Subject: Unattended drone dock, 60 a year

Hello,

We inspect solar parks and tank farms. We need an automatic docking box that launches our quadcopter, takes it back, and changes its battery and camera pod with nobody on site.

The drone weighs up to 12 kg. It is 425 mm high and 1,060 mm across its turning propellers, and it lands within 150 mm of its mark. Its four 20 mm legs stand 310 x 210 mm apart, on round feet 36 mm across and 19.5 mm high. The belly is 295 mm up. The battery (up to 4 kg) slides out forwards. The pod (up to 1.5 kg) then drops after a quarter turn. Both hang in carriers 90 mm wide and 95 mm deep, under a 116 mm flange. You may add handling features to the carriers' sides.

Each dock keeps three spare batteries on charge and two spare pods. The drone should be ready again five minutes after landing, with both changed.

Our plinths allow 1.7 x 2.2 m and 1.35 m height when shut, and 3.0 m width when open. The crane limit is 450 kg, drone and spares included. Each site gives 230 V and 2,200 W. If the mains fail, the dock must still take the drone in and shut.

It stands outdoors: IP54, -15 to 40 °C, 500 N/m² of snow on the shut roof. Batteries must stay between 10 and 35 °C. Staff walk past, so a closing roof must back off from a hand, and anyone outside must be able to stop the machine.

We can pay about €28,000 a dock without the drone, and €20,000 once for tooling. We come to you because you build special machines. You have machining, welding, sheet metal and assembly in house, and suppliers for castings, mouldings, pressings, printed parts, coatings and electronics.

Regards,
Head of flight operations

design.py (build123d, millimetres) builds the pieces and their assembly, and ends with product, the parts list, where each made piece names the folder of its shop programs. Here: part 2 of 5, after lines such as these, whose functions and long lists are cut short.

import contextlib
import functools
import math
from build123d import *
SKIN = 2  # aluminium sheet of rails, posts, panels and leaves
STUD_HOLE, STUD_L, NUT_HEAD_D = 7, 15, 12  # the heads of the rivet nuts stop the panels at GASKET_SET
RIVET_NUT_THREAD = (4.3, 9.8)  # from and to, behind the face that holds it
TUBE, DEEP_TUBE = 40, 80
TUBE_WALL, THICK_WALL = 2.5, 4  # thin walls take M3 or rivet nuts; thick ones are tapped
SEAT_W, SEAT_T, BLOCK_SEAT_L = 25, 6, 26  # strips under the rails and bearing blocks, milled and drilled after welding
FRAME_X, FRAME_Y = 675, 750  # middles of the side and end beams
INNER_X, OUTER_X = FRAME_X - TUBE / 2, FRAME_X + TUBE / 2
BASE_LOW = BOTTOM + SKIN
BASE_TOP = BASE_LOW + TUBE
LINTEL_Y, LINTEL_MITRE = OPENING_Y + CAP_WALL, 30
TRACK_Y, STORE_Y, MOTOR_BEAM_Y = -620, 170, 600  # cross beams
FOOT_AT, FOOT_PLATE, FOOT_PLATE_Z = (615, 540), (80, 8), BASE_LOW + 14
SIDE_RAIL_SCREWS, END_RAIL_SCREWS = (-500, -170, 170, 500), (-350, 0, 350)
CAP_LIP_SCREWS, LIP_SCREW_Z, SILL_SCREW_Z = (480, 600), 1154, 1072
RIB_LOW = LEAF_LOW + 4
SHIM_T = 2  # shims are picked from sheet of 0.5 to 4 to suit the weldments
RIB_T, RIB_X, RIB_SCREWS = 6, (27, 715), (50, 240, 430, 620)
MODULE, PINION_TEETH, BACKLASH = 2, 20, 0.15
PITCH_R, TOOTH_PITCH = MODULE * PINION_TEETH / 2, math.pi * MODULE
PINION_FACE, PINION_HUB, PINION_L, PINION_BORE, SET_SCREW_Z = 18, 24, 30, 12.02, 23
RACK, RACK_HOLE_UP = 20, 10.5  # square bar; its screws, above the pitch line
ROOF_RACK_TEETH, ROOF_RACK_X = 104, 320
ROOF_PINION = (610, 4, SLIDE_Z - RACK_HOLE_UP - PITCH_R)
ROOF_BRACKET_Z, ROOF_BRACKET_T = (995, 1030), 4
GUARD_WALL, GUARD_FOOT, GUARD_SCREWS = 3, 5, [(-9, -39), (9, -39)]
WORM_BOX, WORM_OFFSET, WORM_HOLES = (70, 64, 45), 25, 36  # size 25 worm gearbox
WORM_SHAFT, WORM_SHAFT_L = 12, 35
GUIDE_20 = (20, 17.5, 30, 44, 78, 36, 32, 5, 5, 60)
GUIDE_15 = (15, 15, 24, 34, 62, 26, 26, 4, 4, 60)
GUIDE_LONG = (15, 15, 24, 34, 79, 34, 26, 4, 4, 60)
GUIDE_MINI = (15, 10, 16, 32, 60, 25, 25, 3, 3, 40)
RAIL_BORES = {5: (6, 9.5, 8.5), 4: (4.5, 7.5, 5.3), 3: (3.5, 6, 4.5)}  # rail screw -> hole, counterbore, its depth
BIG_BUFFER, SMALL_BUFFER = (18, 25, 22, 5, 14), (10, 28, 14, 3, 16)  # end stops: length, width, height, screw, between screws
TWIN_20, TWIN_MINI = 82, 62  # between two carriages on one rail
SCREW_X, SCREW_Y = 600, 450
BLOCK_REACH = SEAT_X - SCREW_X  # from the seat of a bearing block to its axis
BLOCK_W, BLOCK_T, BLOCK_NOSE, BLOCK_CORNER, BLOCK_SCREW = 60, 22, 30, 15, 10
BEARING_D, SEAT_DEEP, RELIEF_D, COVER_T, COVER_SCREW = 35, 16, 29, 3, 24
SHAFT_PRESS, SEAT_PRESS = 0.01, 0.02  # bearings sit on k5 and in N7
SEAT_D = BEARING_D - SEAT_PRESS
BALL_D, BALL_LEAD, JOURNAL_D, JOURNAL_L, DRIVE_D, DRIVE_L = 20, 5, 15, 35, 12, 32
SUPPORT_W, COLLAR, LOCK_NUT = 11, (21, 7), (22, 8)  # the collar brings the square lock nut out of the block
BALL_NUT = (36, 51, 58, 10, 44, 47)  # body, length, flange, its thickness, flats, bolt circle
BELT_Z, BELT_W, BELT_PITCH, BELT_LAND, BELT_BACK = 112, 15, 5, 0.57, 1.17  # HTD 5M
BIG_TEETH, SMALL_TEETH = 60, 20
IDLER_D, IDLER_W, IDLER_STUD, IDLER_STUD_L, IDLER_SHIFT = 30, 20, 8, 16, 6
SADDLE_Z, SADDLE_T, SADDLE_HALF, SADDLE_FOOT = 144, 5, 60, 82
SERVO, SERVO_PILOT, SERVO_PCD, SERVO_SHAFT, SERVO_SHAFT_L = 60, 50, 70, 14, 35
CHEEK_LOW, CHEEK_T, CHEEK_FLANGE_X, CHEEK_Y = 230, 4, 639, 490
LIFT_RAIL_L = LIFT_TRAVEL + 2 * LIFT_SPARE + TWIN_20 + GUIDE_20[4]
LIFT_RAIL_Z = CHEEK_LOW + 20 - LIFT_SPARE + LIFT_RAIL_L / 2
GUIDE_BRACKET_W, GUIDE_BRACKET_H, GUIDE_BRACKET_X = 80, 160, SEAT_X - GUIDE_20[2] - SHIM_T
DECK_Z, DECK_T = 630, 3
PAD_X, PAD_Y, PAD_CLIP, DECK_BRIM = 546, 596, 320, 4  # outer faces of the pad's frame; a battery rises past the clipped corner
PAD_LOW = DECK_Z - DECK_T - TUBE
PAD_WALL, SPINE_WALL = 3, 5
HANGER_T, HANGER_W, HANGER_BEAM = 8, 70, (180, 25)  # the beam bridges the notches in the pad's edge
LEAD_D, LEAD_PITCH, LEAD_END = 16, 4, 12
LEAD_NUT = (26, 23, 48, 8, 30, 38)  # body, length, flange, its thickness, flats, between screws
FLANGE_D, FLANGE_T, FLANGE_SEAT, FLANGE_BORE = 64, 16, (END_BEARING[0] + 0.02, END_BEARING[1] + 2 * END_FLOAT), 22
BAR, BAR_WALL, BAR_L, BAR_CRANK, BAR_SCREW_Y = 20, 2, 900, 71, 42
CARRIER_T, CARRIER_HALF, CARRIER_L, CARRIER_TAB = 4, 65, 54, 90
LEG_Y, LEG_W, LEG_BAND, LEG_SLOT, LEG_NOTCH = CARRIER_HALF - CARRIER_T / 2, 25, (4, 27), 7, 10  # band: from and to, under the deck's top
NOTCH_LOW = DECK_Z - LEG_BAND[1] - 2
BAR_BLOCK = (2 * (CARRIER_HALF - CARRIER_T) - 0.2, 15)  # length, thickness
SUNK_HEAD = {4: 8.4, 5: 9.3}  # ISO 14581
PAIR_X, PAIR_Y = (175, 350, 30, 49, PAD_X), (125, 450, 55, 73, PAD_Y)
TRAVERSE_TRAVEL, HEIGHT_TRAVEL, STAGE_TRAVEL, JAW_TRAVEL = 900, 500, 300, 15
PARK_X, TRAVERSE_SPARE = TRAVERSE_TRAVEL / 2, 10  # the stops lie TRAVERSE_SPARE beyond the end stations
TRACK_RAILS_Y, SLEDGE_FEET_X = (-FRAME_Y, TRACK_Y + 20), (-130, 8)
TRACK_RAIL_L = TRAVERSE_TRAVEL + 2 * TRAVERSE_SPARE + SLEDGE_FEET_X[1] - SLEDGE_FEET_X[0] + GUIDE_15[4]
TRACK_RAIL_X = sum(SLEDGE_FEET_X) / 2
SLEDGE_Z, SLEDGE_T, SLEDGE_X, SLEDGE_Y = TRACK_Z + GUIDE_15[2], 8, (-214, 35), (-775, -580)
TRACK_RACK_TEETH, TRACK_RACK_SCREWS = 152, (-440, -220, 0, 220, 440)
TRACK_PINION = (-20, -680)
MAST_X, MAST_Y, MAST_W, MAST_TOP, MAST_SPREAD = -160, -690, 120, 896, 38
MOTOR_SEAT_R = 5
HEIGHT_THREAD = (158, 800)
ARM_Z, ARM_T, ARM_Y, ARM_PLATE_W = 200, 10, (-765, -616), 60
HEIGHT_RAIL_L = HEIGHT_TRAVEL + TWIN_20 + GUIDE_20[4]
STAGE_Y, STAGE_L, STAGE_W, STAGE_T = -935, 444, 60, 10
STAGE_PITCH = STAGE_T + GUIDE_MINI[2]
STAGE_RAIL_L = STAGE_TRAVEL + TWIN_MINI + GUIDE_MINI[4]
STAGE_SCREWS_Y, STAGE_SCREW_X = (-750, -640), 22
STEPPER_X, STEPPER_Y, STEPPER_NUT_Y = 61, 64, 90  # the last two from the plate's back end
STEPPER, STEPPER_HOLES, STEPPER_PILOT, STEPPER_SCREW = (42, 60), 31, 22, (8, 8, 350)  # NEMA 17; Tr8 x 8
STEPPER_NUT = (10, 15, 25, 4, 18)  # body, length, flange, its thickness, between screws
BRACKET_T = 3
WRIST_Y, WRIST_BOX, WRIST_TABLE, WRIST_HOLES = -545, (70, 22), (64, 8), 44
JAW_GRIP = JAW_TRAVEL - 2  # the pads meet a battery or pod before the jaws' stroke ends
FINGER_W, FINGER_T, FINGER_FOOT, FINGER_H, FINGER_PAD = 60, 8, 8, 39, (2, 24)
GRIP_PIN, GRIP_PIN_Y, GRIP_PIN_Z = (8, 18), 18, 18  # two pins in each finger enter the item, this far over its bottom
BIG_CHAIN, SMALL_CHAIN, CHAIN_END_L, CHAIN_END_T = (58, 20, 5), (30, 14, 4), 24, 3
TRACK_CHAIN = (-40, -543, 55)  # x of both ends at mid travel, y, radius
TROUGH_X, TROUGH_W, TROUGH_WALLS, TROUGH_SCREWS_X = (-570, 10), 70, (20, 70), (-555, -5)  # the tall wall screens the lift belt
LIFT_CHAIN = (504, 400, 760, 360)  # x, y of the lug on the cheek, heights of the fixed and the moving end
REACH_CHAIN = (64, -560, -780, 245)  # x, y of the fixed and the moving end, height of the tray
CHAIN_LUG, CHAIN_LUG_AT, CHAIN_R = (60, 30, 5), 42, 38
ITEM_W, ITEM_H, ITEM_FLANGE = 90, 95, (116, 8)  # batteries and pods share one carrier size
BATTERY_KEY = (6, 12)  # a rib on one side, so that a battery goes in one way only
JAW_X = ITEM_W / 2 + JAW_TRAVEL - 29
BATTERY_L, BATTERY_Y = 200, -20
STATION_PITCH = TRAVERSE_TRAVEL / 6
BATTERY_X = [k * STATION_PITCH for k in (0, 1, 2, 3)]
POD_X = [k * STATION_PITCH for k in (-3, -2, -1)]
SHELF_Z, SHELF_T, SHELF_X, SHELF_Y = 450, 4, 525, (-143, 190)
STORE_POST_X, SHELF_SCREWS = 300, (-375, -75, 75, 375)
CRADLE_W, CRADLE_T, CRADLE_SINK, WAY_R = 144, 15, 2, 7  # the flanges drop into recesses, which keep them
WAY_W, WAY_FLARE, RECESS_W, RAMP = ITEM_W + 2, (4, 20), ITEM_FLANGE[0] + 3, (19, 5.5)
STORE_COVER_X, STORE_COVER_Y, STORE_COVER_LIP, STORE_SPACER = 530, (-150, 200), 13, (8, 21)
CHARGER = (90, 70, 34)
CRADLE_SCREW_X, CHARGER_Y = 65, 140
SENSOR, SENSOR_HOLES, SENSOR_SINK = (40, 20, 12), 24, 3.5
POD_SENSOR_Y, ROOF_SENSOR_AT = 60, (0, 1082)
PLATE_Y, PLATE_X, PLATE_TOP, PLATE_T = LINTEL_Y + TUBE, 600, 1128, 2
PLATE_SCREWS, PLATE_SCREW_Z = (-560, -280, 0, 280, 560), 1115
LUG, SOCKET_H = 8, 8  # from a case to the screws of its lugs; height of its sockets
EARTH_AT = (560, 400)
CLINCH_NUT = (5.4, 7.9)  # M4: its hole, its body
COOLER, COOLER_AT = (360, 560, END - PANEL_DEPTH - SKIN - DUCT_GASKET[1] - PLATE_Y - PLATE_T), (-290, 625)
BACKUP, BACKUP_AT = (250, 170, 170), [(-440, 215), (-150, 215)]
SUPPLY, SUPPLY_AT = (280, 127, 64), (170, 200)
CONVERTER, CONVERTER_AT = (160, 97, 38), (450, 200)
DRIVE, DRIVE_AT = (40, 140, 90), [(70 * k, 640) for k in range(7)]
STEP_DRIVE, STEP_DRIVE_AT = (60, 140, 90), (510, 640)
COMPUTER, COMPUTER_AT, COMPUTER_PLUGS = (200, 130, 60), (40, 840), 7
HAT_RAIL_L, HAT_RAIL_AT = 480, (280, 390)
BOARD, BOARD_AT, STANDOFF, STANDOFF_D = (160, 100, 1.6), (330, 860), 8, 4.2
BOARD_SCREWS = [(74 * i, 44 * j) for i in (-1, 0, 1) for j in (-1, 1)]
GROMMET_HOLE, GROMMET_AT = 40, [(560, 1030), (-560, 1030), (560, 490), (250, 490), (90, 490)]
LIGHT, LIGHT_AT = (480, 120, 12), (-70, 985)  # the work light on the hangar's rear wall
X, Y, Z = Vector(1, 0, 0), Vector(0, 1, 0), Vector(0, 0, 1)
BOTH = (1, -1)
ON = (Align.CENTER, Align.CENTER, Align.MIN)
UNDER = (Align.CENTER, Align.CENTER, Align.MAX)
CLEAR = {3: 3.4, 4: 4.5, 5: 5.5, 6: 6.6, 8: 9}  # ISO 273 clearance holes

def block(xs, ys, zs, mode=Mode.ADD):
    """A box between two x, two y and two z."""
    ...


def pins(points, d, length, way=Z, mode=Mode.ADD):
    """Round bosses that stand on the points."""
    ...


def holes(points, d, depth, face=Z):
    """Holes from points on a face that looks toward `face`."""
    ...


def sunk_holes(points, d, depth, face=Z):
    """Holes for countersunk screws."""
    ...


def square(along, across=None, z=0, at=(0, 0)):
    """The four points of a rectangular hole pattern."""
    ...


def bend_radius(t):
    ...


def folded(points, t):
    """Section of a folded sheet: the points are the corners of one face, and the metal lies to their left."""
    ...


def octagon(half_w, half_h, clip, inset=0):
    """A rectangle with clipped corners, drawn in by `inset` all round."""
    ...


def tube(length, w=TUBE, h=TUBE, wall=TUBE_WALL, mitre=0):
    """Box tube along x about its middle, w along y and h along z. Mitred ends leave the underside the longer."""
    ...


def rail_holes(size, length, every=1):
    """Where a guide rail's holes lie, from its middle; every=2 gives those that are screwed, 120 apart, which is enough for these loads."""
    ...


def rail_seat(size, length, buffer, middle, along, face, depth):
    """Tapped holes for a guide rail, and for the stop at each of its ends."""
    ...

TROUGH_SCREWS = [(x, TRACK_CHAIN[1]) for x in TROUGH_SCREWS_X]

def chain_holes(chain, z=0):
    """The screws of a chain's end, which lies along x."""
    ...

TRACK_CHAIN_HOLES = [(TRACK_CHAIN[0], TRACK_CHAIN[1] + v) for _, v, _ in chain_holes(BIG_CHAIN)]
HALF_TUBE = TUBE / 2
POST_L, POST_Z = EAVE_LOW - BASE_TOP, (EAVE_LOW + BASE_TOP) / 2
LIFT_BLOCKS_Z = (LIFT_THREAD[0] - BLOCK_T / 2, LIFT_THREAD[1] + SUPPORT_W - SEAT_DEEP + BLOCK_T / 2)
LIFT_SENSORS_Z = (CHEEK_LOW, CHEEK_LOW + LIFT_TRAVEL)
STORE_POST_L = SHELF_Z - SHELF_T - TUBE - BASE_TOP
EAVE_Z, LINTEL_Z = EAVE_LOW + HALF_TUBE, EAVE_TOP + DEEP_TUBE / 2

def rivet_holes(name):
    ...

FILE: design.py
def block_seats(along, across, wall):
    """The screws of a bearing block bear on the near wall; their heads pass the far one."""
    for side, d in ((1, CLEAR[6]), (-1, 11)):
        holes([(u, across + s * BLOCK_SCREW, side * HALF_TUBE) for u in along for s in BOTH], d, wall, Z * side)


def make_screw_post():
    with BuildPart() as post:
        add(tube(POST_L))
        block_seats([z - POST_Z for z in LIFT_BLOCKS_Z], 0, TUBE_WALL)
        holes([(z - POST_Z, s * SENSOR_HOLES / 2, HALF_TUBE) for z in LIFT_SENSORS_Z for s in BOTH], 3, TUBE_WALL)
    return post.part


def make_guide_post():
    with BuildPart() as post:
        add(tube(POST_L, wall=THICK_WALL))
        rail_seat(GUIDE_20, LIFT_RAIL_L, BIG_BUFFER, (LIFT_RAIL_Z - POST_Z, 0, HALF_TUBE), X, Z, THICK_WALL)
        holes([(z - POST_Z, 0, HALF_TUBE) for z in ROOF_BRACKET_Z], 5, THICK_WALL)
    return post.part


def make_eave_beam():
    with BuildPart() as beam:
        add(tube(2 * (LINTEL_Y + TUBE)))
        rivet_holes("Eave beam")
        holes([(ROOF_SENSOR_AT[0] + s * SENSOR_HOLES / 2, HALF_TUBE, ROOF_SENSOR_AT[1] - EAVE_Z) for s in BOTH], 3, TUBE_WALL, Y)
    return beam.part


def make_lintel():
    with BuildPart() as beam:
        add(tube(2 * FRAME_X - 10, TUBE, DEEP_TUBE, mitre=LINTEL_MITRE))
        rivet_holes("Lintel")
        holes([(x, -HALF_TUBE, LIP_SCREW_Z - LINTEL_Z) for x in END_RAIL_SCREWS], STUD_HOLE, TUBE_WALL, -Y)
    return beam.part


def make_store_post():
    return tube(STORE_POST_L)


def make_store_beam():
    with BuildPart() as beam:
        add(tube(2 * SHELF_SCREWS[-1] + 2 * TUBE))
        rivet_holes("Store beam")
    return beam.part


def make_foot_plate():
    with BuildPart() as plate:
        Box(FOOT_PLATE[0], FOOT_PLATE[0], FOOT_PLATE[1], align=UNDER)
        holes([(0, 0, 0)], 12, FOOT_PLATE[1])
    return plate.part


def seat_strip(size, length):
    """Its milled face lies on z = 0."""
    with BuildPart() as strip:
        Box(length + 2 * BIG_BUFFER[0], SEAT_W, SEAT_T, align=UNDER)
        rail_seat(size, length, BIG_BUFFER, (0, 0, 0), X, Z, SEAT_T)
    return strip.part


def make_track_seat():
    return seat_strip(GUIDE_15, TRACK_RAIL_L)


def make_lift_seat():
    return seat_strip(GUIDE_20, LIFT_RAIL_L)


def make_height_seat():
    return seat_strip(GUIDE_20, HEIGHT_RAIL_L)


def make_block_seat():
    with BuildPart() as strip:
        Box(BLOCK_SEAT_L, TUBE, SEAT_T, align=UNDER)
        holes([(0, s * BLOCK_SCREW, 0) for s in BOTH], CLEAR[6], SEAT_T)
    return strip.part


# ======== Rack drives of the leaves and the traverse
TOOTH_ANGLE = math.radians(20)


def rack(teeth, screws, d):
    """Along x about its middle, pitch line on z = 0, teeth downward, a tooth in the middle."""
    root, tip = [TOOTH_PITCH / 4 + BACKLASH / 2 + s * MODULE * math.tan(TOOTH_ANGLE) for s in (-1.25, 1)]
    gap = [(-tip, -MODULE), (-root, 1.25 * MODULE), (root, 1.25 * MODULE), (tip, -MODULE)]
    gaps = [((k - (teeth - 1) / 2) * TOOTH_PITCH + u, z) for k in range(teeth) for u, z in gap]
    half = round(teeth * TOOTH_PITCH) / 2
    with BuildPart() as bar:
        with BuildSketch(Plane.XZ):
            Polygon((-half, RACK - MODULE), (-half, -MODULE), *gaps, (half, -MODULE), (half, RACK - MODULE), align=None)
        extrude(amount=RACK / 2, both=True)
        holes([(u, RACK / 2, RACK_HOLE_UP) for u in screws], d, RACK, Y)
    return bar.part


def make_roof_rack():
    return rack(ROOF_RACK_TEETH, [x - ROOF_RACK_X for x in RIB_SCREWS], 5)


def make_track_rack():
    return rack(TRACK_RACK_TEETH, TRACK_RACK_SCREWS, CLEAR[5])


def make_pinion():
    base, root, tip = PITCH_R * math.cos(TOOTH_ANGLE), PITCH_R - 1.25 * MODULE, PITCH_R + MODULE
    involute = lambda r: math.tan(math.acos(base / r)) - math.acos(base / r)
    half = lambda r: (TOOTH_PITCH - 2 * BACKLASH) / 4 / PITCH_R + involute(PITCH_R) - involute(max(r, base))
    radii = [base + (tip - base) * k / 4 for k in range(5)]
    with BuildSketch() as tooth:
        with BuildLine():
            flanks = [[(r * math.cos(half(r)), s * r * math.sin(half(r))) for r in [root - 0.5] + radii] for s in BOTH]
            for flank in flanks:
                Line(*flank[:2])
                Spline(*flank[1:])
            ThreePointArc(flanks[0][-1], (tip, 0), flanks[1][-1])
            Line(flanks[0][0], flanks[1][0])
        make_face()
    with BuildPart() as pinion:
        with BuildSketch():
            Circle(root)
            with PolarLocations(0, PINION_TEETH):
                add(tooth.sketch)
        extrude(amount=PINION_FACE)
        Cylinder(PINION_HUB / 2, PINION_L, align=ON)
        holes([(0, 0, PINION_L)], PINION_BORE, PINION_L)
        chamfer(pinion.faces().sort_by(Axis.Z)[-1].edges(), 0.5)
        holes([(PINION_HUB / 2, 0, SET_SCREW_Z)], 5, PINION_HUB / 2, X)
    return pinion.part


def make_roof_motor_bracket():
    """Origin on the pinion's axis, at the gearbox's face."""
    seat, face = INNER_X - ROOF_PINION[0], ROOF_PINION[1] + WORM_SHAFT_L
    low, high = [z - ROOF_PINION[2] + s * 13 for z, s in zip(ROOF_BRACKET_Z, (-1, 1))]
    with BuildPart() as bracket:
        extrude(Pos(0, 0, low) * folded([(seat, -face - 18), (seat, 0), (-WORM_BOX[0] / 2, 0)], ROOF_BRACKET_T), amount=WORM_BOX[1] / 2 - low, dir=Z)
        block((seat - 10, seat), (-2 * face, 0), (high, WORM_BOX[1]), Mode.SUBTRACT)
        holes([(x, 0, z) for x, z, _ in square(WORM_HOLES)], CLEAR[5], ROOF_BRACKET_T, Y)
        holes([(0, 0, 0)], 20, ROOF_BRACKET_T, Y)
        holes([(x, 0, z) for x, z in GUARD_SCREWS], 4, ROOF_BRACKET_T, Y)
        with BuildSketch(Plane.YZ.offset(seat)):  # slots, to set the mesh
            with Locations(*[(-face, z - ROOF_PINION[2]) for z in ROOF_BRACKET_Z]):
                SlotCenterToCenter(4, CLEAR[5], rotation=90)
        extrude(amount=-ROOF_BRACKET_T, mode=Mode.SUBTRACT)
    return bracket.part


def make_pinion_guard():
    """A cup round the roof's pinion, open only under the rack. Origin as the motor bracket's."""
    r, seat, end = PITCH_R + MODULE + 1.5, -ROOF_BRACKET_T, -WORM_SHAFT_L - 1
    with BuildPart() as guard:
        pins([(0, seat, 0)], 2 * (r + GUARD_WALL), seat - end + GUARD_WALL, -Y)
        block((-16, 16), (seat - GUARD_FOOT, seat), (GUARD_SCREWS[0][1] - 7, 0))
        holes([(0, seat, 0)], 2 * r, seat - end, Y)
        block((-2 * r, 2 * r), (end - GUARD_WALL, end + RACK + 1), (PITCH_R - 2 * MODULE, 2 * r), Mode.SUBTRACT)  # passes the rack
        block((-2 * r, 2 * r), (end - GUARD_WALL, end + 1), (RIB_LOW - 1 - ROOF_PINION[2], 2 * r), Mode.SUBTRACT)  # and the rib
        holes([(x, seat, z) for x, z, _ in square(WORM_HOLES)], 10, 6, Y)
        holes([(x, seat, z) for x, z in GUARD_SCREWS], CLEAR[4], GUARD_FOOT, Y)
    return guard.part


# ======== Lift
BIG_R, SMALL_R = [n * BELT_PITCH / 2 / math.pi for n in (BIG_TEETH, SMALL_TEETH)]
IDLER_AT = (SMALL_R + BELT_BACK + IDLER_D / 2, SCREW_Y + BIG_R + BELT_BACK + IDLER_D / 2)
BALL_NUT_HOLES, SERVO_HOLES = BALL_NUT[5] / math.sqrt(2), SERVO_PCD / math.sqrt(2)


def guide_holes(size, twin=0):
    """The holes over one carriage, or over two that stand `twin` apart along x."""
    return [p for u in ((-twin / 2, twin / 2) if twin else (0,)) for p in square(size[5], size[6], at=(u, 0))]


def make_bearing_block():
    """The seat opens upward; the face at +x goes against the post."""
    with BuildPart() as body:
        with BuildSketch() as outline:
            with Locations((-BLOCK_NOSE, 0)):
                Rectangle(BLOCK_NOSE + BLOCK_REACH, BLOCK_W, align=(Align.MIN, Align.CENTER))
            fillet(outline.vertices().group_by(Axis.X)[0], BLOCK_CORNER)
        extrude(amount=BLOCK_T)
        holes([(0, 0, BLOCK_T)], SEAT_D, SEAT_DEEP)
        chamfer(body.faces().sort_by(Axis.Z)[-1].inner_wires()[0].edges(), 0.5)
        holes([(0, 0, BLOCK_T)], RELIEF_D, BLOCK_T)
        holes([(0, s * COVER_SCREW, BLOCK_T) for s in BOTH], 4, BLOCK_T)
        holes([(BLOCK_REACH, s * BLOCK_SCREW, BLOCK_T / 2) for s in BOTH], 6, 21, X)
    return body.part


def make_bearing_cover():
    with BuildPart() as cover:
        Cylinder(BLOCK_W / 2, COVER_T, align=ON)
        holes([(0, 0, COVER_T)], RELIEF_D, COVER_T)
        holes([(0, s * COVER_SCREW, COVER_T) for s in BOTH], CLEAR[4], COVER_T)
    return cover.part


def make_motor_saddle():
    """Origin on the lift motor's axis, at its flange. The idlers slide in their slots, and take up twice their shift of belt."""
    foot, toe = BASE_TOP + SADDLE_T - SADDLE_Z, SADDLE_FOOT + 15
    idler_y = IDLER_AT[1] - MOTOR_BEAM_Y
    with BuildPart() as saddle:
        extrude(Plane.XZ * folded([(toe, foot), (SADDLE_HALF, foot), (SADDLE_HALF, 0), (-SADDLE_HALF, 0), (-SADDLE_HALF, foot), (-toe, foot)], SADDLE_T), amount=40, both=True)
        block((-48, 48), (idler_y - IDLER_SHIFT - 16, 0), (-SADDLE_T, 0))
        holes([(0, 0, 0)], SERVO_PILOT + 0.3, SADDLE_T)
        holes(square(SERVO_HOLES), 5, SADDLE_T)
        holes([(s * SADDLE_FOOT, 0, foot) for s in BOTH], CLEAR[5], SADDLE_T)
        with BuildSketch():
            with Locations(*[(s * IDLER_AT[0], idler_y) for s in BOTH]):
                SlotCenterToCenter(2 * IDLER_SHIFT, IDLER_STUD + 0.5, rotation=90)
        extrude(amount=-SADDLE_T, mode=Mode.SUBTRACT)
    return saddle.part


def make_lift_cheek():
    """Origin at the foot of the face that is welded to the pad."""
    high, top_y, nut_x = PAD_LOW + 30 - CHEEK_LOW, PAD_Y - PAD_CLIP - 20, SCREW_X - PAD_X
    with BuildPart() as cheek:
        extrude(Plane.XZ * folded([(0, high), (0, 0), (CHEEK_FLANGE_X - PAD_X, 0)], CHEEK_T), amount=CHEEK_Y, both=True)
        with BuildSketch(Plane.YZ):
            for s in BOTH:
                Polygon((s * CHEEK_Y, 60), (s * CHEEK_Y, high), (s * top_y, high), align=None)
            with Locations((0, 290)):  # passes the centring gearbox
                RectangleRounded(340, 130, 15)
            with Locations((0, 100)):  # passes the driver to the carriages' screws
                RectangleRounded(52, 140, 10)
            with GridLocations(440, 1, 2, 1):
                with Locations((0, 110)):
                    RectangleRounded(260, 110, 25)
        extrude(amount=CHEEK_T, mode=Mode.SUBTRACT)
        block((GUIDE_BRACKET_X - 3 - PAD_X, CHEEK_FLANGE_X - PAD_X), (-26, 26), (0, CHEEK_T), Mode.SUBTRACT)  # passes the carriages
        for s in BOTH:  # and the legs of the bar's carrier
            block((0, CHEEK_T), (s * (LEG_Y - LEG_NOTCH / 2), s * (LEG_Y + LEG_NOTCH / 2)), (NOTCH_LOW - CHEEK_LOW, high), Mode.SUBTRACT)
        with BuildSketch():  # the ball nuts float in these openings until their bolts are tight
            with Locations(*[(nut_x, s * SCREW_Y) for s in BOTH]):
                Circle(BALL_NUT[0] / 2 + 0.75)
                for turn in (45, -45):
                    SlotCenterToCenter(BALL_NUT[5], CLEAR[6], rotation=turn)
        extrude(amount=CHEEK_T, mode=Mode.SUBTRACT)
    return cheek.part


def make_guide_bracket():
    """Origin on the shim, x along the rail, z toward the cheek."""
    deep, half = GUIDE_BRACKET_X - PAD_X - CHEEK_T, GUIDE_BRACKET_W / 2
    with BuildPart() as bracket:
        extrude(Plane.YZ * folded([(-half, deep), (-half, 0), (half, 0), (half, deep)], CHEEK_T), amount=GUIDE_BRACKET_H / 2, both=True)
        holes(guide_holes(GUIDE_20, TWIN_20), CLEAR[5], CHEEK_T, -Z)
    return bracket.part


def make_guide_shim():
    with BuildPart() as shim:
        Box(GUIDE_BRACKET_H, GUIDE_20[3] + 4, SHIM_T, align=UNDER)
        holes(guide_holes(GUIDE_20, TWIN_20), CLEAR[6], SHIM_T)
    return shim.part


# ======== Pad and centring
PAD_MITRE, CARRIAGE_DOWN = 22.5, DECK_Z - PAD_LOW + GUIDE_LONG[2]
PAD_SIDE_SCREWS, PAD_END_SCREWS, SPINE_SCREWS = (-200, 200), (-160, 160), (130, 400)
PAD_CORNER = (PAD_X - PAD_CLIP / 2 - HALF_TUBE / math.sqrt(2), PAD_Y - PAD_CLIP / 2 - HALF_TUBE / math.sqrt(2))
SHORT_SPINE_X = (PAD_X - HALF_TUBE) / 2
PAD_RIVET_NUTS = {
    "Pad side": [(Y, [(u, HALF_TUBE, 0) for u in PAD_SIDE_SCREWS])],
    "Pad end": [(Y, [(u, HALF_TUBE, 0) for u in PAD_END_SCREWS])],
    "Pad corner": [(Y, [(0, HALF_TUBE, 0)])],
    "Long spine": [(Z, [(s * u, 0, HALF_TUBE) for s in BOTH for u in SPINE_SCREWS])],
    "Short spine": [(Z, [(u - SHORT_SPINE_X, 0, HALF_TUBE) for u in SPINE_SCREWS])],
}
DECK_SCREWS = [
    *[(s * (PAD_X - HALF_TUBE), u) for s in BOTH for u in PAD_SIDE_SCREWS],
    *[(u, s * (PAD_Y - HALF_TUBE)) for s in BOTH for u in PAD_END_SCREWS],
    *[(i * PAD_CORNER[0], j * PAD_CORNER[1]) for i in BOTH for j in BOTH],
    *[p for s in BOTH for u in SPINE_SCREWS for p in ((s * u, 0), (0, s * u))],
]


def bar_rail(pair):
    """Middle and length of the rail under a centring bar."""
    return pair[0] - BAR_CRANK + pair[1] / 2, pair[1] + GUIDE_LONG[4]


def pad_edge(name, outer_length, notches=BOTH):
    """Its +y face carries the deck. The notches pass the legs of an open bar's carrier."""
    with BuildPart() as edge:
        add(tube(outer_length - TUBE * math.tan(math.radians(PAD_MITRE)), wall=PAD_WALL, mitre=PAD_MITRE))
        rivet_holes(name)
        for s in notches:
            block((s * LEG_Y - LEG_NOTCH / 2, s * LEG_Y + LEG_NOTCH / 2), (NOTCH_LOW - PAD_LOW - HALF_TUBE, HALF_TUBE), (-TUBE, TUBE), Mode.SUBTRACT)
    return edge.part


def make_pad_side():
    return pad_edge("Pad side", 2 * (PAD_Y - PAD_CLIP))


def make_pad_end():
    return pad_edge("Pad end", 2 * (PAD_X - PAD_CLIP))


def make_pad_corner():
    return pad_edge("Pad corner", PAD_CLIP * math.sqrt(2), ())


def make_long_spine():
    middle, length = bar_rail(PAIR_Y)
    with BuildPart() as spine:
        add(tube(2 * (PAD_Y - TUBE), wall=SPINE_WALL))
        for s in BOTH:
            rail_seat(GUIDE_LONG, length, SMALL_BUFFER, (s * middle, 0, -HALF_TUBE), X, -Z, SPINE_WALL)
        rivet_holes("Long spine")
    return spine.part


def make_short_spine():
    middle, length = bar_rail(PAIR_X)
    with BuildPart() as spine:
        add(tube(PAD_X - TUBE - HALF_TUBE, wall=SPINE_WALL))
        rail_seat(GUIDE_LONG, length, SMALL_BUFFER, (middle - SHORT_SPINE_X, 0, -HALF_TUBE), X, -Z, SPINE_WALL)
        rivet_holes("Short spine")
    return spine.part


def hanger(pair):
    """Origin on the lead screw's axis, y up; the screw comes in from below."""
    with BuildPart() as plate:
        with BuildSketch() as outline:
            with Locations((0, pair[3])):
                Rectangle(HANGER_W, pair[3] + 32, align=(Align.CENTER, Align.MAX))
                Rectangle(*HANGER_BEAM, align=(Align.CENTER, Align.MAX))
            fillet(outline.vertices().group_by(Axis.Y)[0], 8)
            SlotCenterPoint((0, -40), (0, 0), LEAD_D + 2, mode=Mode.SUBTRACT)
        extrude(amount=HANGER_T)
        holes(square(WORM_HOLES, z=HANGER_T), CLEAR[5], HANGER_T)
    return plate.part


def make_short_hanger():
    return hanger(PAIR_X)


def make_long_hanger():
    return hanger(PAIR_Y)


def make_bearing_flange():
    with BuildPart() as flange:
        Cylinder(FLANGE_D / 2, FLANGE_T, align=ON)
        holes([(0, 0, 0)], *FLANGE_SEAT, -Z)  # H7 for a 6001
        chamfer(flange.edges().group_by(Axis.Z)[0] + flange.edges().group_by(Axis.Z)[-1], 0.5)
        holes([(0, 0, FLANGE_T)], FLANGE_BORE, FLANGE_T)
        holes(square(WORM_HOLES, z=FLANGE_T), 5, FLANGE_T)
    return flange.part


def make_deck():
    """The slots begin behind the closed bars, and the screws lie flush: nothing stands in the way of a foot."""
    with BuildPart() as deck:
        with BuildSketch():
            add(octagon(PAD_X, PAD_Y, PAD_CLIP, -DECK_BRIM))
            for pair, turn in ((PAIR_X, 0), (PAIR_Y, 90)):
                with PolarLocations(pair[4], 2, turn):
                    with GridLocations(1, 2 * LEG_Y, 1, 2):
                        SlotCenterToCenter(2 * (pair[4] - pair[0]), LEG_SLOT, mode=Mode.SUBTRACT)
        extrude(amount=-DECK_T)
        sunk_holes([(x, y, 0) for x, y in DECK_SCREWS], 5, DECK_T)
    return deck.part


BAR_BLOCK_X = (BAR + BAR_BLOCK[1]) / 2  # from the bar's middle


def carrier(pair):
    """Origin on the carriage's face, x outward. Two legs run out under the deck, and rise only behind the bar's face; a forked tab takes the nut."""
    bar_z, nut_z, half = CARRIAGE_DOWN + pair[2], GUIDE_LONG[2] - pair[3], CARRIER_L / 2
    top, seat, back, nose = bar_z + BAR / 2, bar_z - BAR / 2, BAR_CRANK + BAR / 2, BAR_CRANK + LEG_W
    upper, lower = [CARRIAGE_DOWN - down for down in LEG_BAND]
    tab = -half - bend_radius(CARRIER_T) - CARRIER_T
    with BuildPart() as body:
        extrude(Plane.YZ.offset(-half) * folded([(-CARRIER_HALF, top), (-CARRIER_HALF, -CARRIER_T), (CARRIER_HALF, -CARRIER_T), (CARRIER_HALF, top)], CARRIER_T), amount=half + nose, dir=X)
        with BuildSketch(Plane.XZ):
            Polygon((half, -CARRIER_T), (nose, -CARRIER_T), (nose, lower), (half + 22, lower), (half, lower - 22), align=None)
            Polygon((-half, upper), (BAR_CRANK, upper), (BAR_CRANK, seat), (back, seat), (back, top), (-half, top), align=None)
        extrude(amount=CARRIER_HALF, both=True, mode=Mode.SUBTRACT)
        holes([(BAR_CRANK + BAR_BLOCK_X, CARRIER_HALF, bar_z)], CLEAR[5], 2 * CARRIER_HALF, Y)
        extrude(Plane.XZ * folded([(0, 0), (tab, 0), (tab, nut_z - 10)], CARRIER_T), amount=CARRIER_TAB / 2, both=True)
        with BuildSketch(Plane.YZ.offset(tab)):
            SlotCenterPoint((0, nut_z - 20), (0, nut_z), LEAD_NUT[0] + 0.5)
        extrude(amount=CARRIER_T, mode=Mode.SUBTRACT)
        holes([(tab, s * LEAD_NUT[5] / 2, nut_z) for s in BOTH], CLEAR[4], CARRIER_T, -X)
        sunk_holes([(x, y, -CARRIER_T) for x, y, _ in guide_holes(GUIDE_LONG)], 4, CARRIER_T, -Z)
    return body.part


def make_low_carrier():
    return carrier(PAIR_X)


def make_high_carrier():
    return carrier(PAIR_Y)


BAR_SCREWS = [(s * BAR_SCREW_Y, 0, BAR / 2) for s in BOTH]


def make_centring_bar():
    """Along x; its back looks toward +z, and its pushing face is smooth."""
    with BuildPart() as bar:
        add(tube(BAR_L, BAR, BAR, BAR_WALL))
        holes(BAR_SCREWS, STUD_HOLE, BAR_WALL)
    return bar.part


def make_bar_block():
    """Lies between a carrier's legs, and draws the bar against their edges."""
    long, thick = BAR_BLOCK
    with BuildPart() as body:
        Box(long, BAR, thick)
        holes([(x, 0, thick / 2) for x, _, _ in BAR_SCREWS], CLEAR[5], thick)
        for s in BOTH:
            holes([(s * long / 2, 0, 0)], 5, 12, X * s)
    return body.part


# ======== Changer. Its plates have their origin under the middle of the reach, on the track
SLEDGE_TOP = SLEDGE_Z + SLEDGE_T
MAST_L, MAST_Z = MAST_TOP - SLEDGE_TOP, (MAST_TOP + SLEDGE_TOP) / 2
HEIGHT_SCREW_AT = (MAST_X + BLOCK_REACH, MAST_Y - MAST_SPREAD)
HEIGHT_BLOCKS_Z = (HEIGHT_THREAD[0] + SEAT_DEEP - SUPPORT_W - BLOCK_T / 2, HEIGHT_THREAD[1] + SEAT_DEEP - BLOCK_T / 2)
SLEDGE_HOLES = [(x + u, y + v) for x in SLEDGE_FEET_X for y in TRACK_RAILS_Y for u, v, _ in guide_holes(GUIDE_15)]
STAGE_CARRIAGES_Y = (STAGE_L - STAGE_TRAVEL) / 2  # between the two carriages, from the plate's back end
STAGE_HOLES = [(v, STAGE_CARRIAGES_Y + u) for u, v, _ in guide_holes(GUIDE_MINI, TWIN_MINI)]
STEPPER_FOOT_HOLES, NUT_FOOT_HOLES, NUT_FOOT_X = (16, 34), (16, 34), 24
TRACK_BRACKET_HOLES = [(TRACK_CHAIN[0] - u, SLEDGE_Y[1] - 22) for u in (5, 25)]
TRAY_HOLES = [(STAGE_W / 2 + 7, y) for y in (-750, -700)]
REACH_BRACKET_HOLES = [(10, REACH_CHAIN[2] + s * 8) for s in BOTH]


def make_sledge():
    with BuildPart() as sledge:
        block(SLEDGE_X, [y - MAST_Y for y in SLEDGE_Y], (-SLEDGE_T, 0))
        fillet(sledge.edges().filter_by(Axis.Z), 5)
        holes([(x, y - MAST_Y, 0) for x, y in SLEDGE_HOLES], CLEAR[4], SLEDGE_T)
        pinion = (TRACK_PINION[0], TRACK_PINION[1] - MAST_Y)
        holes([(*pinion, 0)], PINION_HUB + 4, SLEDGE_T)
        holes(square(WORM_HOLES, at=pinion), CLEAR[5], SLEDGE_T)
        holes([(x, y - MAST_Y, 0) for x, y in TRACK_BRACKET_HOLES], 5, SLEDGE_T)
    return sledge.part


def make_mast():
    with BuildPart() as mast:
        add(tube(MAST_L, MAST_W, wall=THICK_WALL))
        rail_seat(GUIDE_20, HEIGHT_RAIL_L, BIG_BUFFER, (ARM_Z + HEIGHT_RAIL_L / 2 - MAST_Z, -MAST_SPREAD, HALF_TUBE), X, Z, THICK_WALL)
        block_seats([z - MAST_Z for z in HEIGHT_BLOCKS_Z], MAST_SPREAD, THICK_WALL)
    return mast.part


def make_motor_seat():
    """Caps the mast, and is faced and bored after welding, true to the blocks' seats; origin on the height motor's axis."""
    with BuildPart() as seat:
        block((-BLOCK_REACH - SEAT_T - TUBE - 6, SERVO / 2 + 4), (-SERVO / 2 - 4, MAST_SPREAD + MAST_W / 2 + 6), (-SLEDGE_T, 0))
        fillet(seat.edges().filter_by(Axis.Z), MOTOR_SEAT_R)
        holes([(0, 0, 0)], SERVO_PILOT + 0.3, SLEDGE_T)
        holes(square(SERVO_HOLES), 5, SLEDGE_T)
    return seat.part


def make_arm():
    nut = (HEIGHT_SCREW_AT[0], HEIGHT_SCREW_AT[1] - MAST_Y)
    with BuildPart() as arm:
        block((MAST_X + GUIDE_20[2] - 5, STAGE_W / 2 + 14), [y - MAST_Y for y in ARM_Y], (-ARM_T, 0))
        fillet(arm.edges().filter_by(Axis.Z), 4)
        pins([(*nut, -ARM_T)], BALL_NUT[2] + 2, ARM_T)
        holes([(*nut, 0)], BALL_NUT[0] + 0.5, ARM_T)
        holes(square(BALL_NUT_HOLES, at=nut), 6, ARM_T)
        holes([(s * STAGE_SCREW_X, y - MAST_Y, 0) for s in BOTH for y in STAGE_SCREWS_Y], 5, ARM_T)
        holes([(x, y - MAST_Y, 0) for x, y in TRAY_HOLES], CLEAR[4], ARM_T)
    return arm.part


def make_arm_upright():
    with BuildPart() as plate:
        Box(TWIN_20 + GUIDE_20[4], ARM_PLATE_W, ARM_T, align=ON)
        holes(guide_holes(GUIDE_20, TWIN_20), CLEAR[5], ARM_T, -Z)
    return plate.part


def stage(motor_side=0, nut_side=0):
    """One plate of the telescope, origin under its back end. It carries the next one's rail and motor, or rides on carriages and a nut, or both."""
    with BuildPart() as plate:
        block((-STAGE_W / 2, STAGE_W / 2), (0, STAGE_L), (0, STAGE_T))
        fillet(plate.edges().filter_by(Axis.Z), 4)
        if motor_side:
            rail_seat(GUIDE_MINI, STAGE_RAIL_L, SMALL_BUFFER, (0, STAGE_L / 2, STAGE_T), Y, Z, STAGE_T)
            holes([(motor_side * STAGE_W / 2, STEPPER_Y + u, STAGE_T / 2) for u in STEPPER_FOOT_HOLES], 4, 10, X * motor_side)
        else:
            holes(square(WRIST_HOLES, z=STAGE_T, at=(0, WRIST_Y - STAGE_Y)), CLEAR[4], STAGE_T)
            holes([(x, y - STAGE_Y, STAGE_T) for x, y in REACH_BRACKET_HOLES], 4, STAGE_T)
        if nut_side:
            holes([(x, y, STAGE_T) for x, y in STAGE_HOLES], CLEAR[3], STAGE_T)
            holes([(nut_side * NUT_FOOT_X, STEPPER_NUT_Y + u, STAGE_T) for u in NUT_FOOT_HOLES], 4, STAGE_T)
        else:
            holes([(s * STAGE_SCREW_X, y - STAGE_Y, STAGE_T) for s in BOTH for y in STAGE_SCREWS_Y], CLEAR[5], STAGE_T)
    return plate.part


def make_base_stage():
    return stage(motor_side=1)


def make_middle_stage():
    return stage(motor_side=-1, nut_side=1)


def make_top_stage():
    return stage(nut_side=-1)

def make_stepper_bracket():
    """Origin on the side of the stage, level with the motor's face."""
    axis, half = STEPPER_X - STAGE_W / 2, STEPPER[0] / 2
    with BuildPart() as bracket:
        extrude(folded([(0, 42), (0, 0), (axis, 0)], BRACKET_T), amount=15, both=True)
        block((axis - half, axis + half), (0, BRACKET_T), (-half, half))
        holes([(axis, 0, 0)], STEPPER_PILOT + 0.3, BRACKET_T, -Y)
        holes([(x, 0, z) for x, z, _ in square(STEPPER_HOLES, at=(axis, 0))], CLEAR[3], BRACKET_T, -Y)
        holes([(0, u, 0) for u in STEPPER_FOOT_HOLES], CLEAR[4], BRACKET_T, -X)
    return bracket.part


def nut_bracket(side):
    """Origin on top of the stage, over the lead screw, level with the nut's flange."""
    axis, foot = -STAGE_PITCH - STAGE_T / 2, side * (NUT_FOOT_X - STEPPER_X)
    with BuildPart() as bracket:
        extrude(Plane.YZ * folded([(42, BRACKET_T), (0, BRACKET_T), (0, axis - 13)], BRACKET_T), amount=15, both=True)
        block((foot - side * 6, 0), (10, 42), (0, BRACKET_T))
        with BuildSketch(Plane.XZ):  # forked, to drop over the nut
            SlotCenterPoint((0, axis - 13), (0, axis), STEPPER_NUT[0] + 0.5)
        extrude(amount=-BRACKET_T, mode=Mode.SUBTRACT)
        holes([(s * STEPPER_NUT[4] / 2, 0, axis) for s in BOTH], CLEAR[3], BRACKET_T, -Y)
        holes([(foot, u, BRACKET_T) for u in NUT_FOOT_HOLES], CLEAR[4], BRACKET_T)
    return bracket.part


def make_nut_bracket_right():
    return nut_bracket(1)


def make_nut_bracket_left():
    return nut_bracket(-1)


FINGER_FACE, FINGER_HEEL, FINGER_HOLE, FINGER_SINK = ITEM_W / 2 + JAW_GRIP + FINGER_PAD[0] - JAW_X, -12, 7, 3
FINGER_PINS = [(FINGER_FACE, s * GRIP_PIN_Y, FINGER_FOOT + 1 + GRIP_PIN_Z) for s in BOTH]


def make_finger():
    """Origin on the gripper's jaw, x outward."""
    with BuildPart() as finger:
        block((FINGER_HEEL, FINGER_FACE + FINGER_T), (-FINGER_W / 2, FINGER_W / 2), (0, FINGER_H))
        block((FINGER_HEEL, FINGER_FACE), (-FINGER_W / 2, FINGER_W / 2), (FINGER_FOOT, FINGER_H), Mode.SUBTRACT)
        holes([(s * FINGER_HOLE, 0, FINGER_FOOT) for s in BOTH], CLEAR[3], FINGER_FOOT)
        holes([(s * FINGER_HOLE, 0, FINGER_FOOT) for s in BOTH], 6, FINGER_SINK)
        holes(FINGER_PINS, GRIP_PIN[0] - SEAT_PRESS, FINGER_T, -X)
    return finger.part


def make_finger_pad():
    with BuildPart() as pad:
        with BuildSketch():
            RectangleRounded(FINGER_PAD[1], FINGER_W, 3)
            with GridLocations(1, 2 * GRIP_PIN_Y, 1, 2):
                Circle(GRIP_PIN[0] / 2 + 0.25, mode=Mode.SUBTRACT)
        extrude(amount=FINGER_PAD[0])
    return pad.part


# ======== What carries the energy chains
TRACK_CHAIN_Z = BASE_LOW + SKIN + 2 * TRACK_CHAIN[2]
REACH_CHAIN_Z = REACH_CHAIN[3] + BRACKET_T + 2 * CHAIN_R
TOP_STAGE_Z = ARM_Z + 2 * STAGE_PITCH + STAGE_T


def make_chain_trough():
    """Origin on the floor, in the chain's plane."""
    half = TROUGH_W / 2
    with BuildPart() as trough:
        extrude(Plane.YZ.offset(TROUGH_X[0]) * folded([(-half, TROUGH_WALLS[0]), (-half, 0), (half, 0), (half, TROUGH_WALLS[1])], SKIN), amount=TROUGH_X[1] - TROUGH_X[0], dir=X)
        holes([(x, y - TRACK_CHAIN[1], SKIN) for x, y in TROUGH_SCREWS + TRACK_CHAIN_HOLES], CLEAR[5], SKIN)
    return trough.part


def make_track_chain_bracket():
    """Origin on the sledge, under the middle of the reach."""
    web, high, (x, y, _) = SLEDGE_Y[1] - 2, TRACK_CHAIN_Z - SLEDGE_TOP - BRACKET_T, TRACK_CHAIN
    with BuildPart() as bracket:
        extrude(Plane.YZ.offset(x - 35) * folded([(web - 28, 0), (web, 0), (web, high), (y + BIG_CHAIN[0] / 2, high)], BRACKET_T), amount=35 + CHAIN_END_L / 2, dir=X)
        holes([(*p, BRACKET_T) for p in TRACK_BRACKET_HOLES], CLEAR[5], BRACKET_T)
        holes([(*p, high + BRACKET_T) for p in TRACK_CHAIN_HOLES], CLEAR[5], BRACKET_T)
    return bracket.part


def chain_lug():
    """Welded by its edge at y = 0; the chain runs along x."""
    long, wide, thick = CHAIN_LUG
    with BuildPart() as lug:
        block((-wide / 2, wide / 2), (0, long), (-thick, 0))
        holes([(0, CHAIN_LUG_AT + v, 0) for _, v, _ in chain_holes(SMALL_CHAIN)], SMALL_CHAIN[2], thick)
    return lug.part


def make_mast_lug():
    return chain_lug()


def make_cheek_lug():
    return chain_lug()


def make_chain_tray():
    """Hangs under the arm, and reaches round the lower reach screw. Origin on the arm's underside, under the middle of the reach."""
    x, end, _, top = REACH_CHAIN
    inner, web, high = x - SMALL_CHAIN[0] / 2 - 3, x + SMALL_CHAIN[0] / 2 + 10, top + BRACKET_T - ARM_Z + ARM_T
    first, last = TRAY_HOLES[0][1] - 12, TRAY_HOLES[1][1] + 12
    with BuildPart() as tray:
        extrude(Plane.XZ.offset(-first) * folded([(STAGE_W / 2 - 1, -BRACKET_T), (web, -BRACKET_T), (web, high), (inner, high)], BRACKET_T), amount=last - first, dir=Y)
        block((inner, web - 10), (STAGE_Y + 60, end + CHAIN_END_L / 2), (high - BRACKET_T, high))
        holes([(*p, 0) for p in TRAY_HOLES], 4, BRACKET_T)
        holes([(x + v, end, high) for _, v, _ in chain_holes(SMALL_CHAIN)], SMALL_CHAIN[2], BRACKET_T)
    return tray.part


def make_reach_chain_bracket():
    """Origin on the top stage, at the chain's moving end."""
    x, web, high = REACH_CHAIN[0], STAGE_W / 2 + 4, REACH_CHAIN_Z - TOP_STAGE_Z - BRACKET_T
    with BuildPart() as bracket:
        extrude(Plane.XZ * folded([(2, 0), (web, 0), (web, high), (x + SMALL_CHAIN[0] / 2, high)], BRACKET_T), amount=15, both=True)
        holes([(u, y - REACH_CHAIN[2], BRACKET_T) for u, y in REACH_BRACKET_HOLES], CLEAR[4], BRACKET_T)
        holes([(x + v, 0, high + BRACKET_T) for _, v, _ in chain_holes(SMALL_CHAIN)], SMALL_CHAIN[2], BRACKET_T)
    return bracket.part


# ======== Store. Batteries and pods hang by their flanges, so that the gripper reaches them from below
BATTERY_SLOT_Y = (SHELF_Y[0] - BATTERY_Y, BATTERY_L / 2 + 21)  # front and back of a battery slot, from the battery's middle
POD_CRADLE_Y = (-65, POD_SENSOR_Y + SENSOR[1] / 2 + 2)
BATTERY_SLOT_HOLES = [(s * CRADLE_SCREW_X, y) for s in BOTH for y in (-80, 100)]
POD_CRADLE_HOLES = [(s * CRADLE_SCREW_X, -30) for s in BOTH]
POD_SENSOR_HOLES = [(s * SENSOR_HOLES / 2, POD_SENSOR_Y) for s in BOTH]
CHARGER_HOLES = [(s * (CHARGER[0] / 2 + LUG), -20) for s in BOTH]
SLOT_SCREWS = [(x + u, BATTERY_Y + v) for x in BATTERY_X for u, v in BATTERY_SLOT_HOLES] + [(x + u, v) for x in POD_X for u, v in POD_CRADLE_HOLES]
STORE_COVER_SCREWS = [p for p in SLOT_SCREWS if (p[0] + CRADLE_SCREW_X) % (2 * STATION_PITCH) == 0 or abs(p[0]) > PARK_X]


def battery_way(width, back):
    """It is wider toward +x, for the battery's key."""
    with BuildSketch() as way:
        with Locations((BATTERY_KEY[0] / 2, back)):
            RectangleRounded(width + BATTERY_KEY[0], 2 * BATTERY_L, WAY_R, align=(Align.CENTER, Align.MAX))
    return way.sketch


def pod_way(width):
    with BuildSketch() as way:
        SlotCenterPoint((0, -BATTERY_L), (0, 0), width)
    return way.sketch


def way_mouth(front, key=0):
    """The lead-in of a slot or cradle."""
    half, (out, long) = WAY_W / 2, WAY_FLARE
    with BuildSketch() as mouth:
        Polygon((-half - out, front), (half + key + out, front), (half + key, front + long), (-half, front + long), align=None)
    return mouth.sketch


def make_shelf():
    with BuildPart() as shelf:
        block((-SHELF_X, SHELF_X), SHELF_Y, (-SHELF_T, 0))
        for x in BATTERY_X:
            extrude(Pos(x, BATTERY_Y) * battery_way(WAY_W + 2 * WAY_FLARE[0], BATTERY_L / 2 + 5), amount=SHELF_T, dir=-Z, mode=Mode.SUBTRACT)
            holes([(x + u, BATTERY_Y + v, 0) for u, v in BATTERY_SLOT_HOLES] + [(x + u, CHARGER_Y + v, 0) for u, v in CHARGER_HOLES], 4, SHELF_T)
        for x in POD_X:
            extrude(Pos(x, 0) * pod_way(WAY_W + 2 * WAY_FLARE[0]), amount=SHELF_T, dir=-Z, mode=Mode.SUBTRACT)
            holes([(x + u, v, 0) for u, v in POD_CRADLE_HOLES], 4, SHELF_T)
            holes([(x + u, v, 0) for u, v in POD_SENSOR_HOLES], 3, SHELF_T)
        holes([(x, STORE_Y, 0) for x in SHELF_SCREWS], CLEAR[5], SHELF_T)
    return shelf.part


def make_store_cover():
    """Sheds what drips through the deck behind the chargers."""
    with BuildPart() as cover:
        extrude(Plane.YZ * folded([(STORE_COVER_Y[0], 0), (STORE_COVER_Y[1], 0), (STORE_COVER_Y[1], SKIN - STORE_COVER_LIP)], SKIN), amount=STORE_COVER_X, both=True)
        holes([(x, y, SKIN) for x, y in STORE_COVER_SCREWS], CLEAR[4], SKIN)
    return cover.part


def make_battery_slot():
    """A ramp leads the flange up; it drops into the recess when the plug is home."""
    front = BATTERY_SLOT_Y[0]
    with BuildPart() as slot:
        block((-CRADLE_W / 2, CRADLE_W / 2), BATTERY_SLOT_Y, (0, CRADLE_T))
        extrude(battery_way(WAY_W, BATTERY_L / 2 + 1) + way_mouth(front, BATTERY_KEY[0]), amount=CRADLE_T, dir=Z, mode=Mode.SUBTRACT)
        with BuildSketch(Plane.XY.offset(CRADLE_T)):
            RectangleRounded(RECESS_W, BATTERY_L + 2, WAY_R)
        extrude(amount=-CRADLE_SINK, mode=Mode.SUBTRACT)
        with BuildSketch(Plane.YZ):
            Polygon((front, CRADLE_T - RAMP[1]), (front + RAMP[0], CRADLE_T), (front, CRADLE_T), align=None)
        extrude(amount=CRADLE_W / 2, both=True, mode=Mode.SUBTRACT)
        holes([(u, v, CRADLE_T) for u, v in BATTERY_SLOT_HOLES], CLEAR[4], CRADLE_T)
    return slot.part


def pod_flange(d, flats):
    """Round, with two flats that look along y: its ears key it in the cradle, and lock it in the drone."""
    with BuildSketch() as outline:
        Circle(d / 2)
        Rectangle(d, flats, mode=Mode.INTERSECT)
        fillet(outline.vertices(), WAY_R)
    return outline.sketch


def make_pod_cradle():
    with BuildPart() as cradle:
        block((-CRADLE_W / 2, CRADLE_W / 2), POD_CRADLE_Y, (0, CRADLE_T))
        extrude(pod_way(WAY_W) + way_mouth(POD_CRADLE_Y[0]), amount=CRADLE_T, dir=Z, mode=Mode.SUBTRACT)
        extrude(Pos(0, 0, CRADLE_T) * pod_flange(RECESS_W, WAY_W), amount=CRADLE_SINK, dir=-Z, mode=Mode.SUBTRACT)
        holes([(u, v, CRADLE_T) for u, v in POD_CRADLE_HOLES], CLEAR[4], CRADLE_T)
        holes([(u, v, CRADLE_T) for u, v in POD_SENSOR_HOLES], CLEAR[3], CRADLE_T)
    return cradle.part


# ======== Equipment plate and controller board
def lugs(size):
    """The screws of a case, about its middle: two on a narrow one, four on a wide one."""
    return [(u, s * (size[1] / 2 + LUG)) for s in BOTH for u in ((0,) if size[0] < 240 else (20 - size[0] / 2, size[0] / 2 - 20))]


CASES = {  # size, places, screw: M4 go into clinch nuts, M5 into flange nuts
    "Air conditioner": (COOLER, [COOLER_AT], 5),
    "Backup pack": (BACKUP, BACKUP_AT, 5),
    "Power supply": (SUPPLY, [SUPPLY_AT], 4),
    "Converter": (CONVERTER, [CONVERTER_AT], 4),
    "Servo drive": (DRIVE, DRIVE_AT, 4),
    "Stepper drive": (STEP_DRIVE, [STEP_DRIVE_AT], 4),
    "Computer": (COMPUTER, [COMPUTER_AT], 4),
}
HAT_RAIL_HOLES = [s * (HAT_RAIL_L / 2 - 12) for s in BOTH]
LIGHT_HOLES = [s * (LIGHT[0] / 2 + LUG) for s in BOTH]
PLATE_FOOT_SCREWS = [-TRACK_RAIL_X - u for u in rail_holes(GUIDE_15, TRACK_RAIL_L, 2)[1::4]]
FRAME_EARTH_AT = ((TRACK_RAIL_L + BIG_BUFFER[0]) / 2 - TRACK_RAIL_X, FRAME_Y - BIG_BUFFER[4] / 2)  # a free tapped hole in the rear beam
LIFT_CHAIN_SCREWS = [(LIFT_CHAIN[0] + v, LIFT_CHAIN[2]) for _, v, _ in chain_holes(SMALL_CHAIN)]
CASE_SCREWS = {m: [(x + u, z + v) for size, places, d in CASES.values() if d == m for x, z in places for u, v in lugs(size)] for m in (4, 5)}
HAT_RAIL_SCREWS, LIGHT_SCREWS = [(HAT_RAIL_AT[0] + u, HAT_RAIL_AT[1]) for u in HAT_RAIL_HOLES], [(LIGHT_AT[0] + u, LIGHT_AT[1]) for u in LIGHT_HOLES]


def make_equipment_plate():
    """Origin at the foot of the face that looks into the hangar."""
    high, foot = PLATE_TOP - BASE_TOP, FRAME_Y - PLATE_Y
    on_face = lambda points: [(x, 0, z - BASE_TOP) for x, z in points]
    with BuildPart() as plate:
        extrude(Plane.YZ * folded([(0, high), (0, 0), (foot + 15, 0)], PLATE_T), amount=PLATE_X - 2 * PLATE_T, both=True)
        extrude(Pos(0, 0, 20) * folded([(-PLATE_X, 25), (-PLATE_X, 0), (PLATE_X, 0), (PLATE_X, 25)], PLATE_T), amount=high - 20, dir=Z)
        holes([(x, foot, PLATE_T) for x in PLATE_FOOT_SCREWS], CLEAR[4], PLATE_T)
        holes(on_face((x, PLATE_SCREW_Z) for x in PLATE_SCREWS), CLEAR[5], PLATE_T, -Y)
        holes(on_face([EARTH_AT]), CLEAR[5], PLATE_T, -Y)
        holes(on_face(GROMMET_AT), GROMMET_HOLE, PLATE_T, -Y)
        holes(on_face(CASE_SCREWS[5]), CLEAR[5], PLATE_T, -Y)
        holes(on_face(CASE_SCREWS[4] + HAT_RAIL_SCREWS + LIGHT_SCREWS + LIFT_CHAIN_SCREWS), CLINCH_NUT[0], PLATE_T, -Y)
        holes(on_face((BOARD_AT[0] + u, BOARD_AT[1] + v) for u, v in BOARD_SCREWS), STANDOFF_D, PLATE_T, -Y)
        with BuildSketch(Plane.XZ):  # the hangar's air, to and from the cooler
            with Locations(*[(COOLER_AT[0], COOLER_AT[1] - BASE_TOP + s * COOLER[1] / 4) for s in BOTH]):
                with GridLocations(95, 20, 3, 5):
                    SlotOverall(85, 10)
        extrude(amount=-PLATE_T, mode=Mode.SUBTRACT)
    return plate.part


def make_controller_board():
    with BuildPart() as board:
        Box(*BOARD, align=ON)
        holes([(u, v, BOARD[2]) for u, v in BOARD_SCREWS], 3.2, BOARD[2])
    return board.part


# ======== Bought parts, to their catalogue sizes
def hexagon(flats, z=0):
    with BuildSketch(Plane.XY.offset(z)) as outline:
        RegularPolygon(flats / 2, 6, major_radius=False)
    return outline.sketch


def ring(bore, d, length, z=0):
    with BuildPart() as body:
        pins([(0, 0, z)], d, length)
        pins([(0, 0, z)], bore, length, mode=Mode.SUBTRACT)
    return body.part


def cap_screw(d, length):  # ISO 4762
    head, key = {3: (5.5, 2.5), 4: (7, 3), 5: (8.5, 4), 6: (10, 5)}[d]
    with BuildPart() as screw:
        Cylinder(head / 2, d, align=ON)
        Cylinder(d / 2, length, align=UNDER)
        chamfer(screw.edges().sort_by(Axis.Z)[0], d / 10)
        extrude(hexagon(key, d), amount=-d / 2, mode=Mode.SUBTRACT)
    return screw.part


WASHERS = {3: (7, 0.5), 5: (10, 1)}


def washer_screw(d, length):
    """A cap screw with its captive washer, which bears on z = 0."""
    wide, thick = WASHERS[d]
    with BuildPart() as screw:
        add(Pos(0, 0, thick) * cap_screw(d, length))
        Cylinder(wide / 2, thick, align=ON)
    return screw.part


def dome_screw(d, length, head, high, key):  # ISO 7380
    with BuildPart() as screw:
        with BuildSketch(Plane.XZ):
            Polygon((0, -length), (0.38 * d, -length), (d / 2, 0.12 * d - length), (d / 2, 0), (head / 2, 0), (head / 2, 0.15 * high), (0.42 * head, 0.55 * high), (0.22 * head, high), (0, high), align=None)
        revolve(axis=Axis.Z)
        extrude(hexagon(key, high), amount=-0.6 * high, mode=Mode.SUBTRACT)
    return screw.part


def make_panel_screw():  # ISO 7380-2 M5 x 20
    with BuildPart() as screw:
        add(Pos(0, 0, 0.9) * dome_screw(5, 20.9, 9.5, 2, 3))
        Cylinder(5.9, 0.9, align=ON)
    return screw.part


def sunk_screw(d, length):  # ISO 14581
    head = SUNK_HEAD[d]
    with BuildPart() as screw:
        with BuildSketch(Plane.XZ):
            Polygon((0, -length), (0.38 * d, -length), (d / 2, 0.12 * d - length), (d / 2, (d - head) / 2), (head / 2, 0), (0, 0), align=None)
        revolve(axis=Axis.Z)
        extrude(hexagon(d - 1.5), amount=-1.5, mode=Mode.SUBTRACT)
    return screw.part


def set_screw(length):  # ISO 4026 M5
    with BuildPart() as screw:
        Cylinder(2.5, length, align=UNDER)
        chamfer(screw.edges().sort_by(Axis.Z)[0], 0.6)
        extrude(hexagon(2.5), amount=-2, mode=Mode.SUBTRACT)
    return screw.part


def make_grip_pin():  # ISO 2338
    with BuildPart() as pin:
        Cylinder(GRIP_PIN[0] / 2, GRIP_PIN[1], align=ON)
        chamfer(pin.edges().filter_by(GeomType.CIRCLE), 0.4)
    return pin.part


def nut(d, flats, high):
    with BuildPart() as body:
        extrude(hexagon(flats), amount=high)
        holes([(0, 0, high)], d, high)
    return body.part


def nylon_nut(d, flats, high, collar):  # ISO 7040
    with BuildPart() as body:
        add(nut(d, flats, high))
        add(ring(d, flats - 1, collar, high))
    return body.part


def make_flange_nut():  # DIN 6923 M5
    with BuildPart() as body:
        add(nut(5, 8, 5))
        add(ring(5, 11.8, 1))
    return body.part


def make_clinch_nut():
    with BuildPart() as body:
        add(ring(4, CLINCH_NUT[1], 2))
        add(ring(4, CLINCH_NUT[0], 0.9, -0.9))
    return body.part


def make_clinch_stud():
    with BuildPart() as stud:
        Cylinder(2.5, STUD_L, align=ON)
        chamfer(stud.edges().sort_by(Axis.Z)[-1], 0.6)
    return stud.part


# Rivet nuts are drawn without the bulge that holds them
def headed_rivet_nut(head, high):
    with BuildPart() as sleeve:
        Cylinder(head / 2, high, align=ON)
        Cylinder(STUD_HOLE / 2, 17, align=UNDER)
        holes([(0, 0, high)], 5, high + 15.5)
        holes([(0, 0, high)], 5.6, high + RIVET_NUT_THREAD[0])
    return sleeve.part


def make_flush_rivet_nut():
    with BuildPart() as sleeve:
        add(ring(5, STUD_HOLE, RIVET_NUT_THREAD[1], -RIVET_NUT_THREAD[1]))
        holes([(0, 0, 0)], 5.6, RIVET_NUT_THREAD[0])
    return sleeve.part


def make_levelling_foot():
    with BuildPart() as foot:
        Cone(30, 22, 16, align=ON)
        extrude(hexagon(14, 16), amount=8)
        Cylinder(6, 104, align=ON)
    return foot.part


def buffer_floor(size):
    """Height of the counterbores' floors in an end stop."""
    return size[2] - size[3] - 2


def buffer(size):
    long, wide, high, d, apart = size
    with BuildPart() as body:
        Box(long, wide, high, align=ON)
        chamfer(body.edges().filter_by(Axis.X).group_by(Axis.Z)[-1], 0.5)
        holes([(0, s * apart / 2, high) for s in BOTH], CLEAR[d], high)
        holes([(0, s * apart / 2, high) for s in BOTH], RAIL_BORES[d][1], high - buffer_floor(size))
    return body.part


def make_lock_nut():
    flats, high = LOCK_NUT
    with BuildPart() as body:
        extrude(octagon(flats / 2, flats / 2, 2), amount=high)
        holes([(0, 0, high)], JOURNAL_D, high)
    return body.part
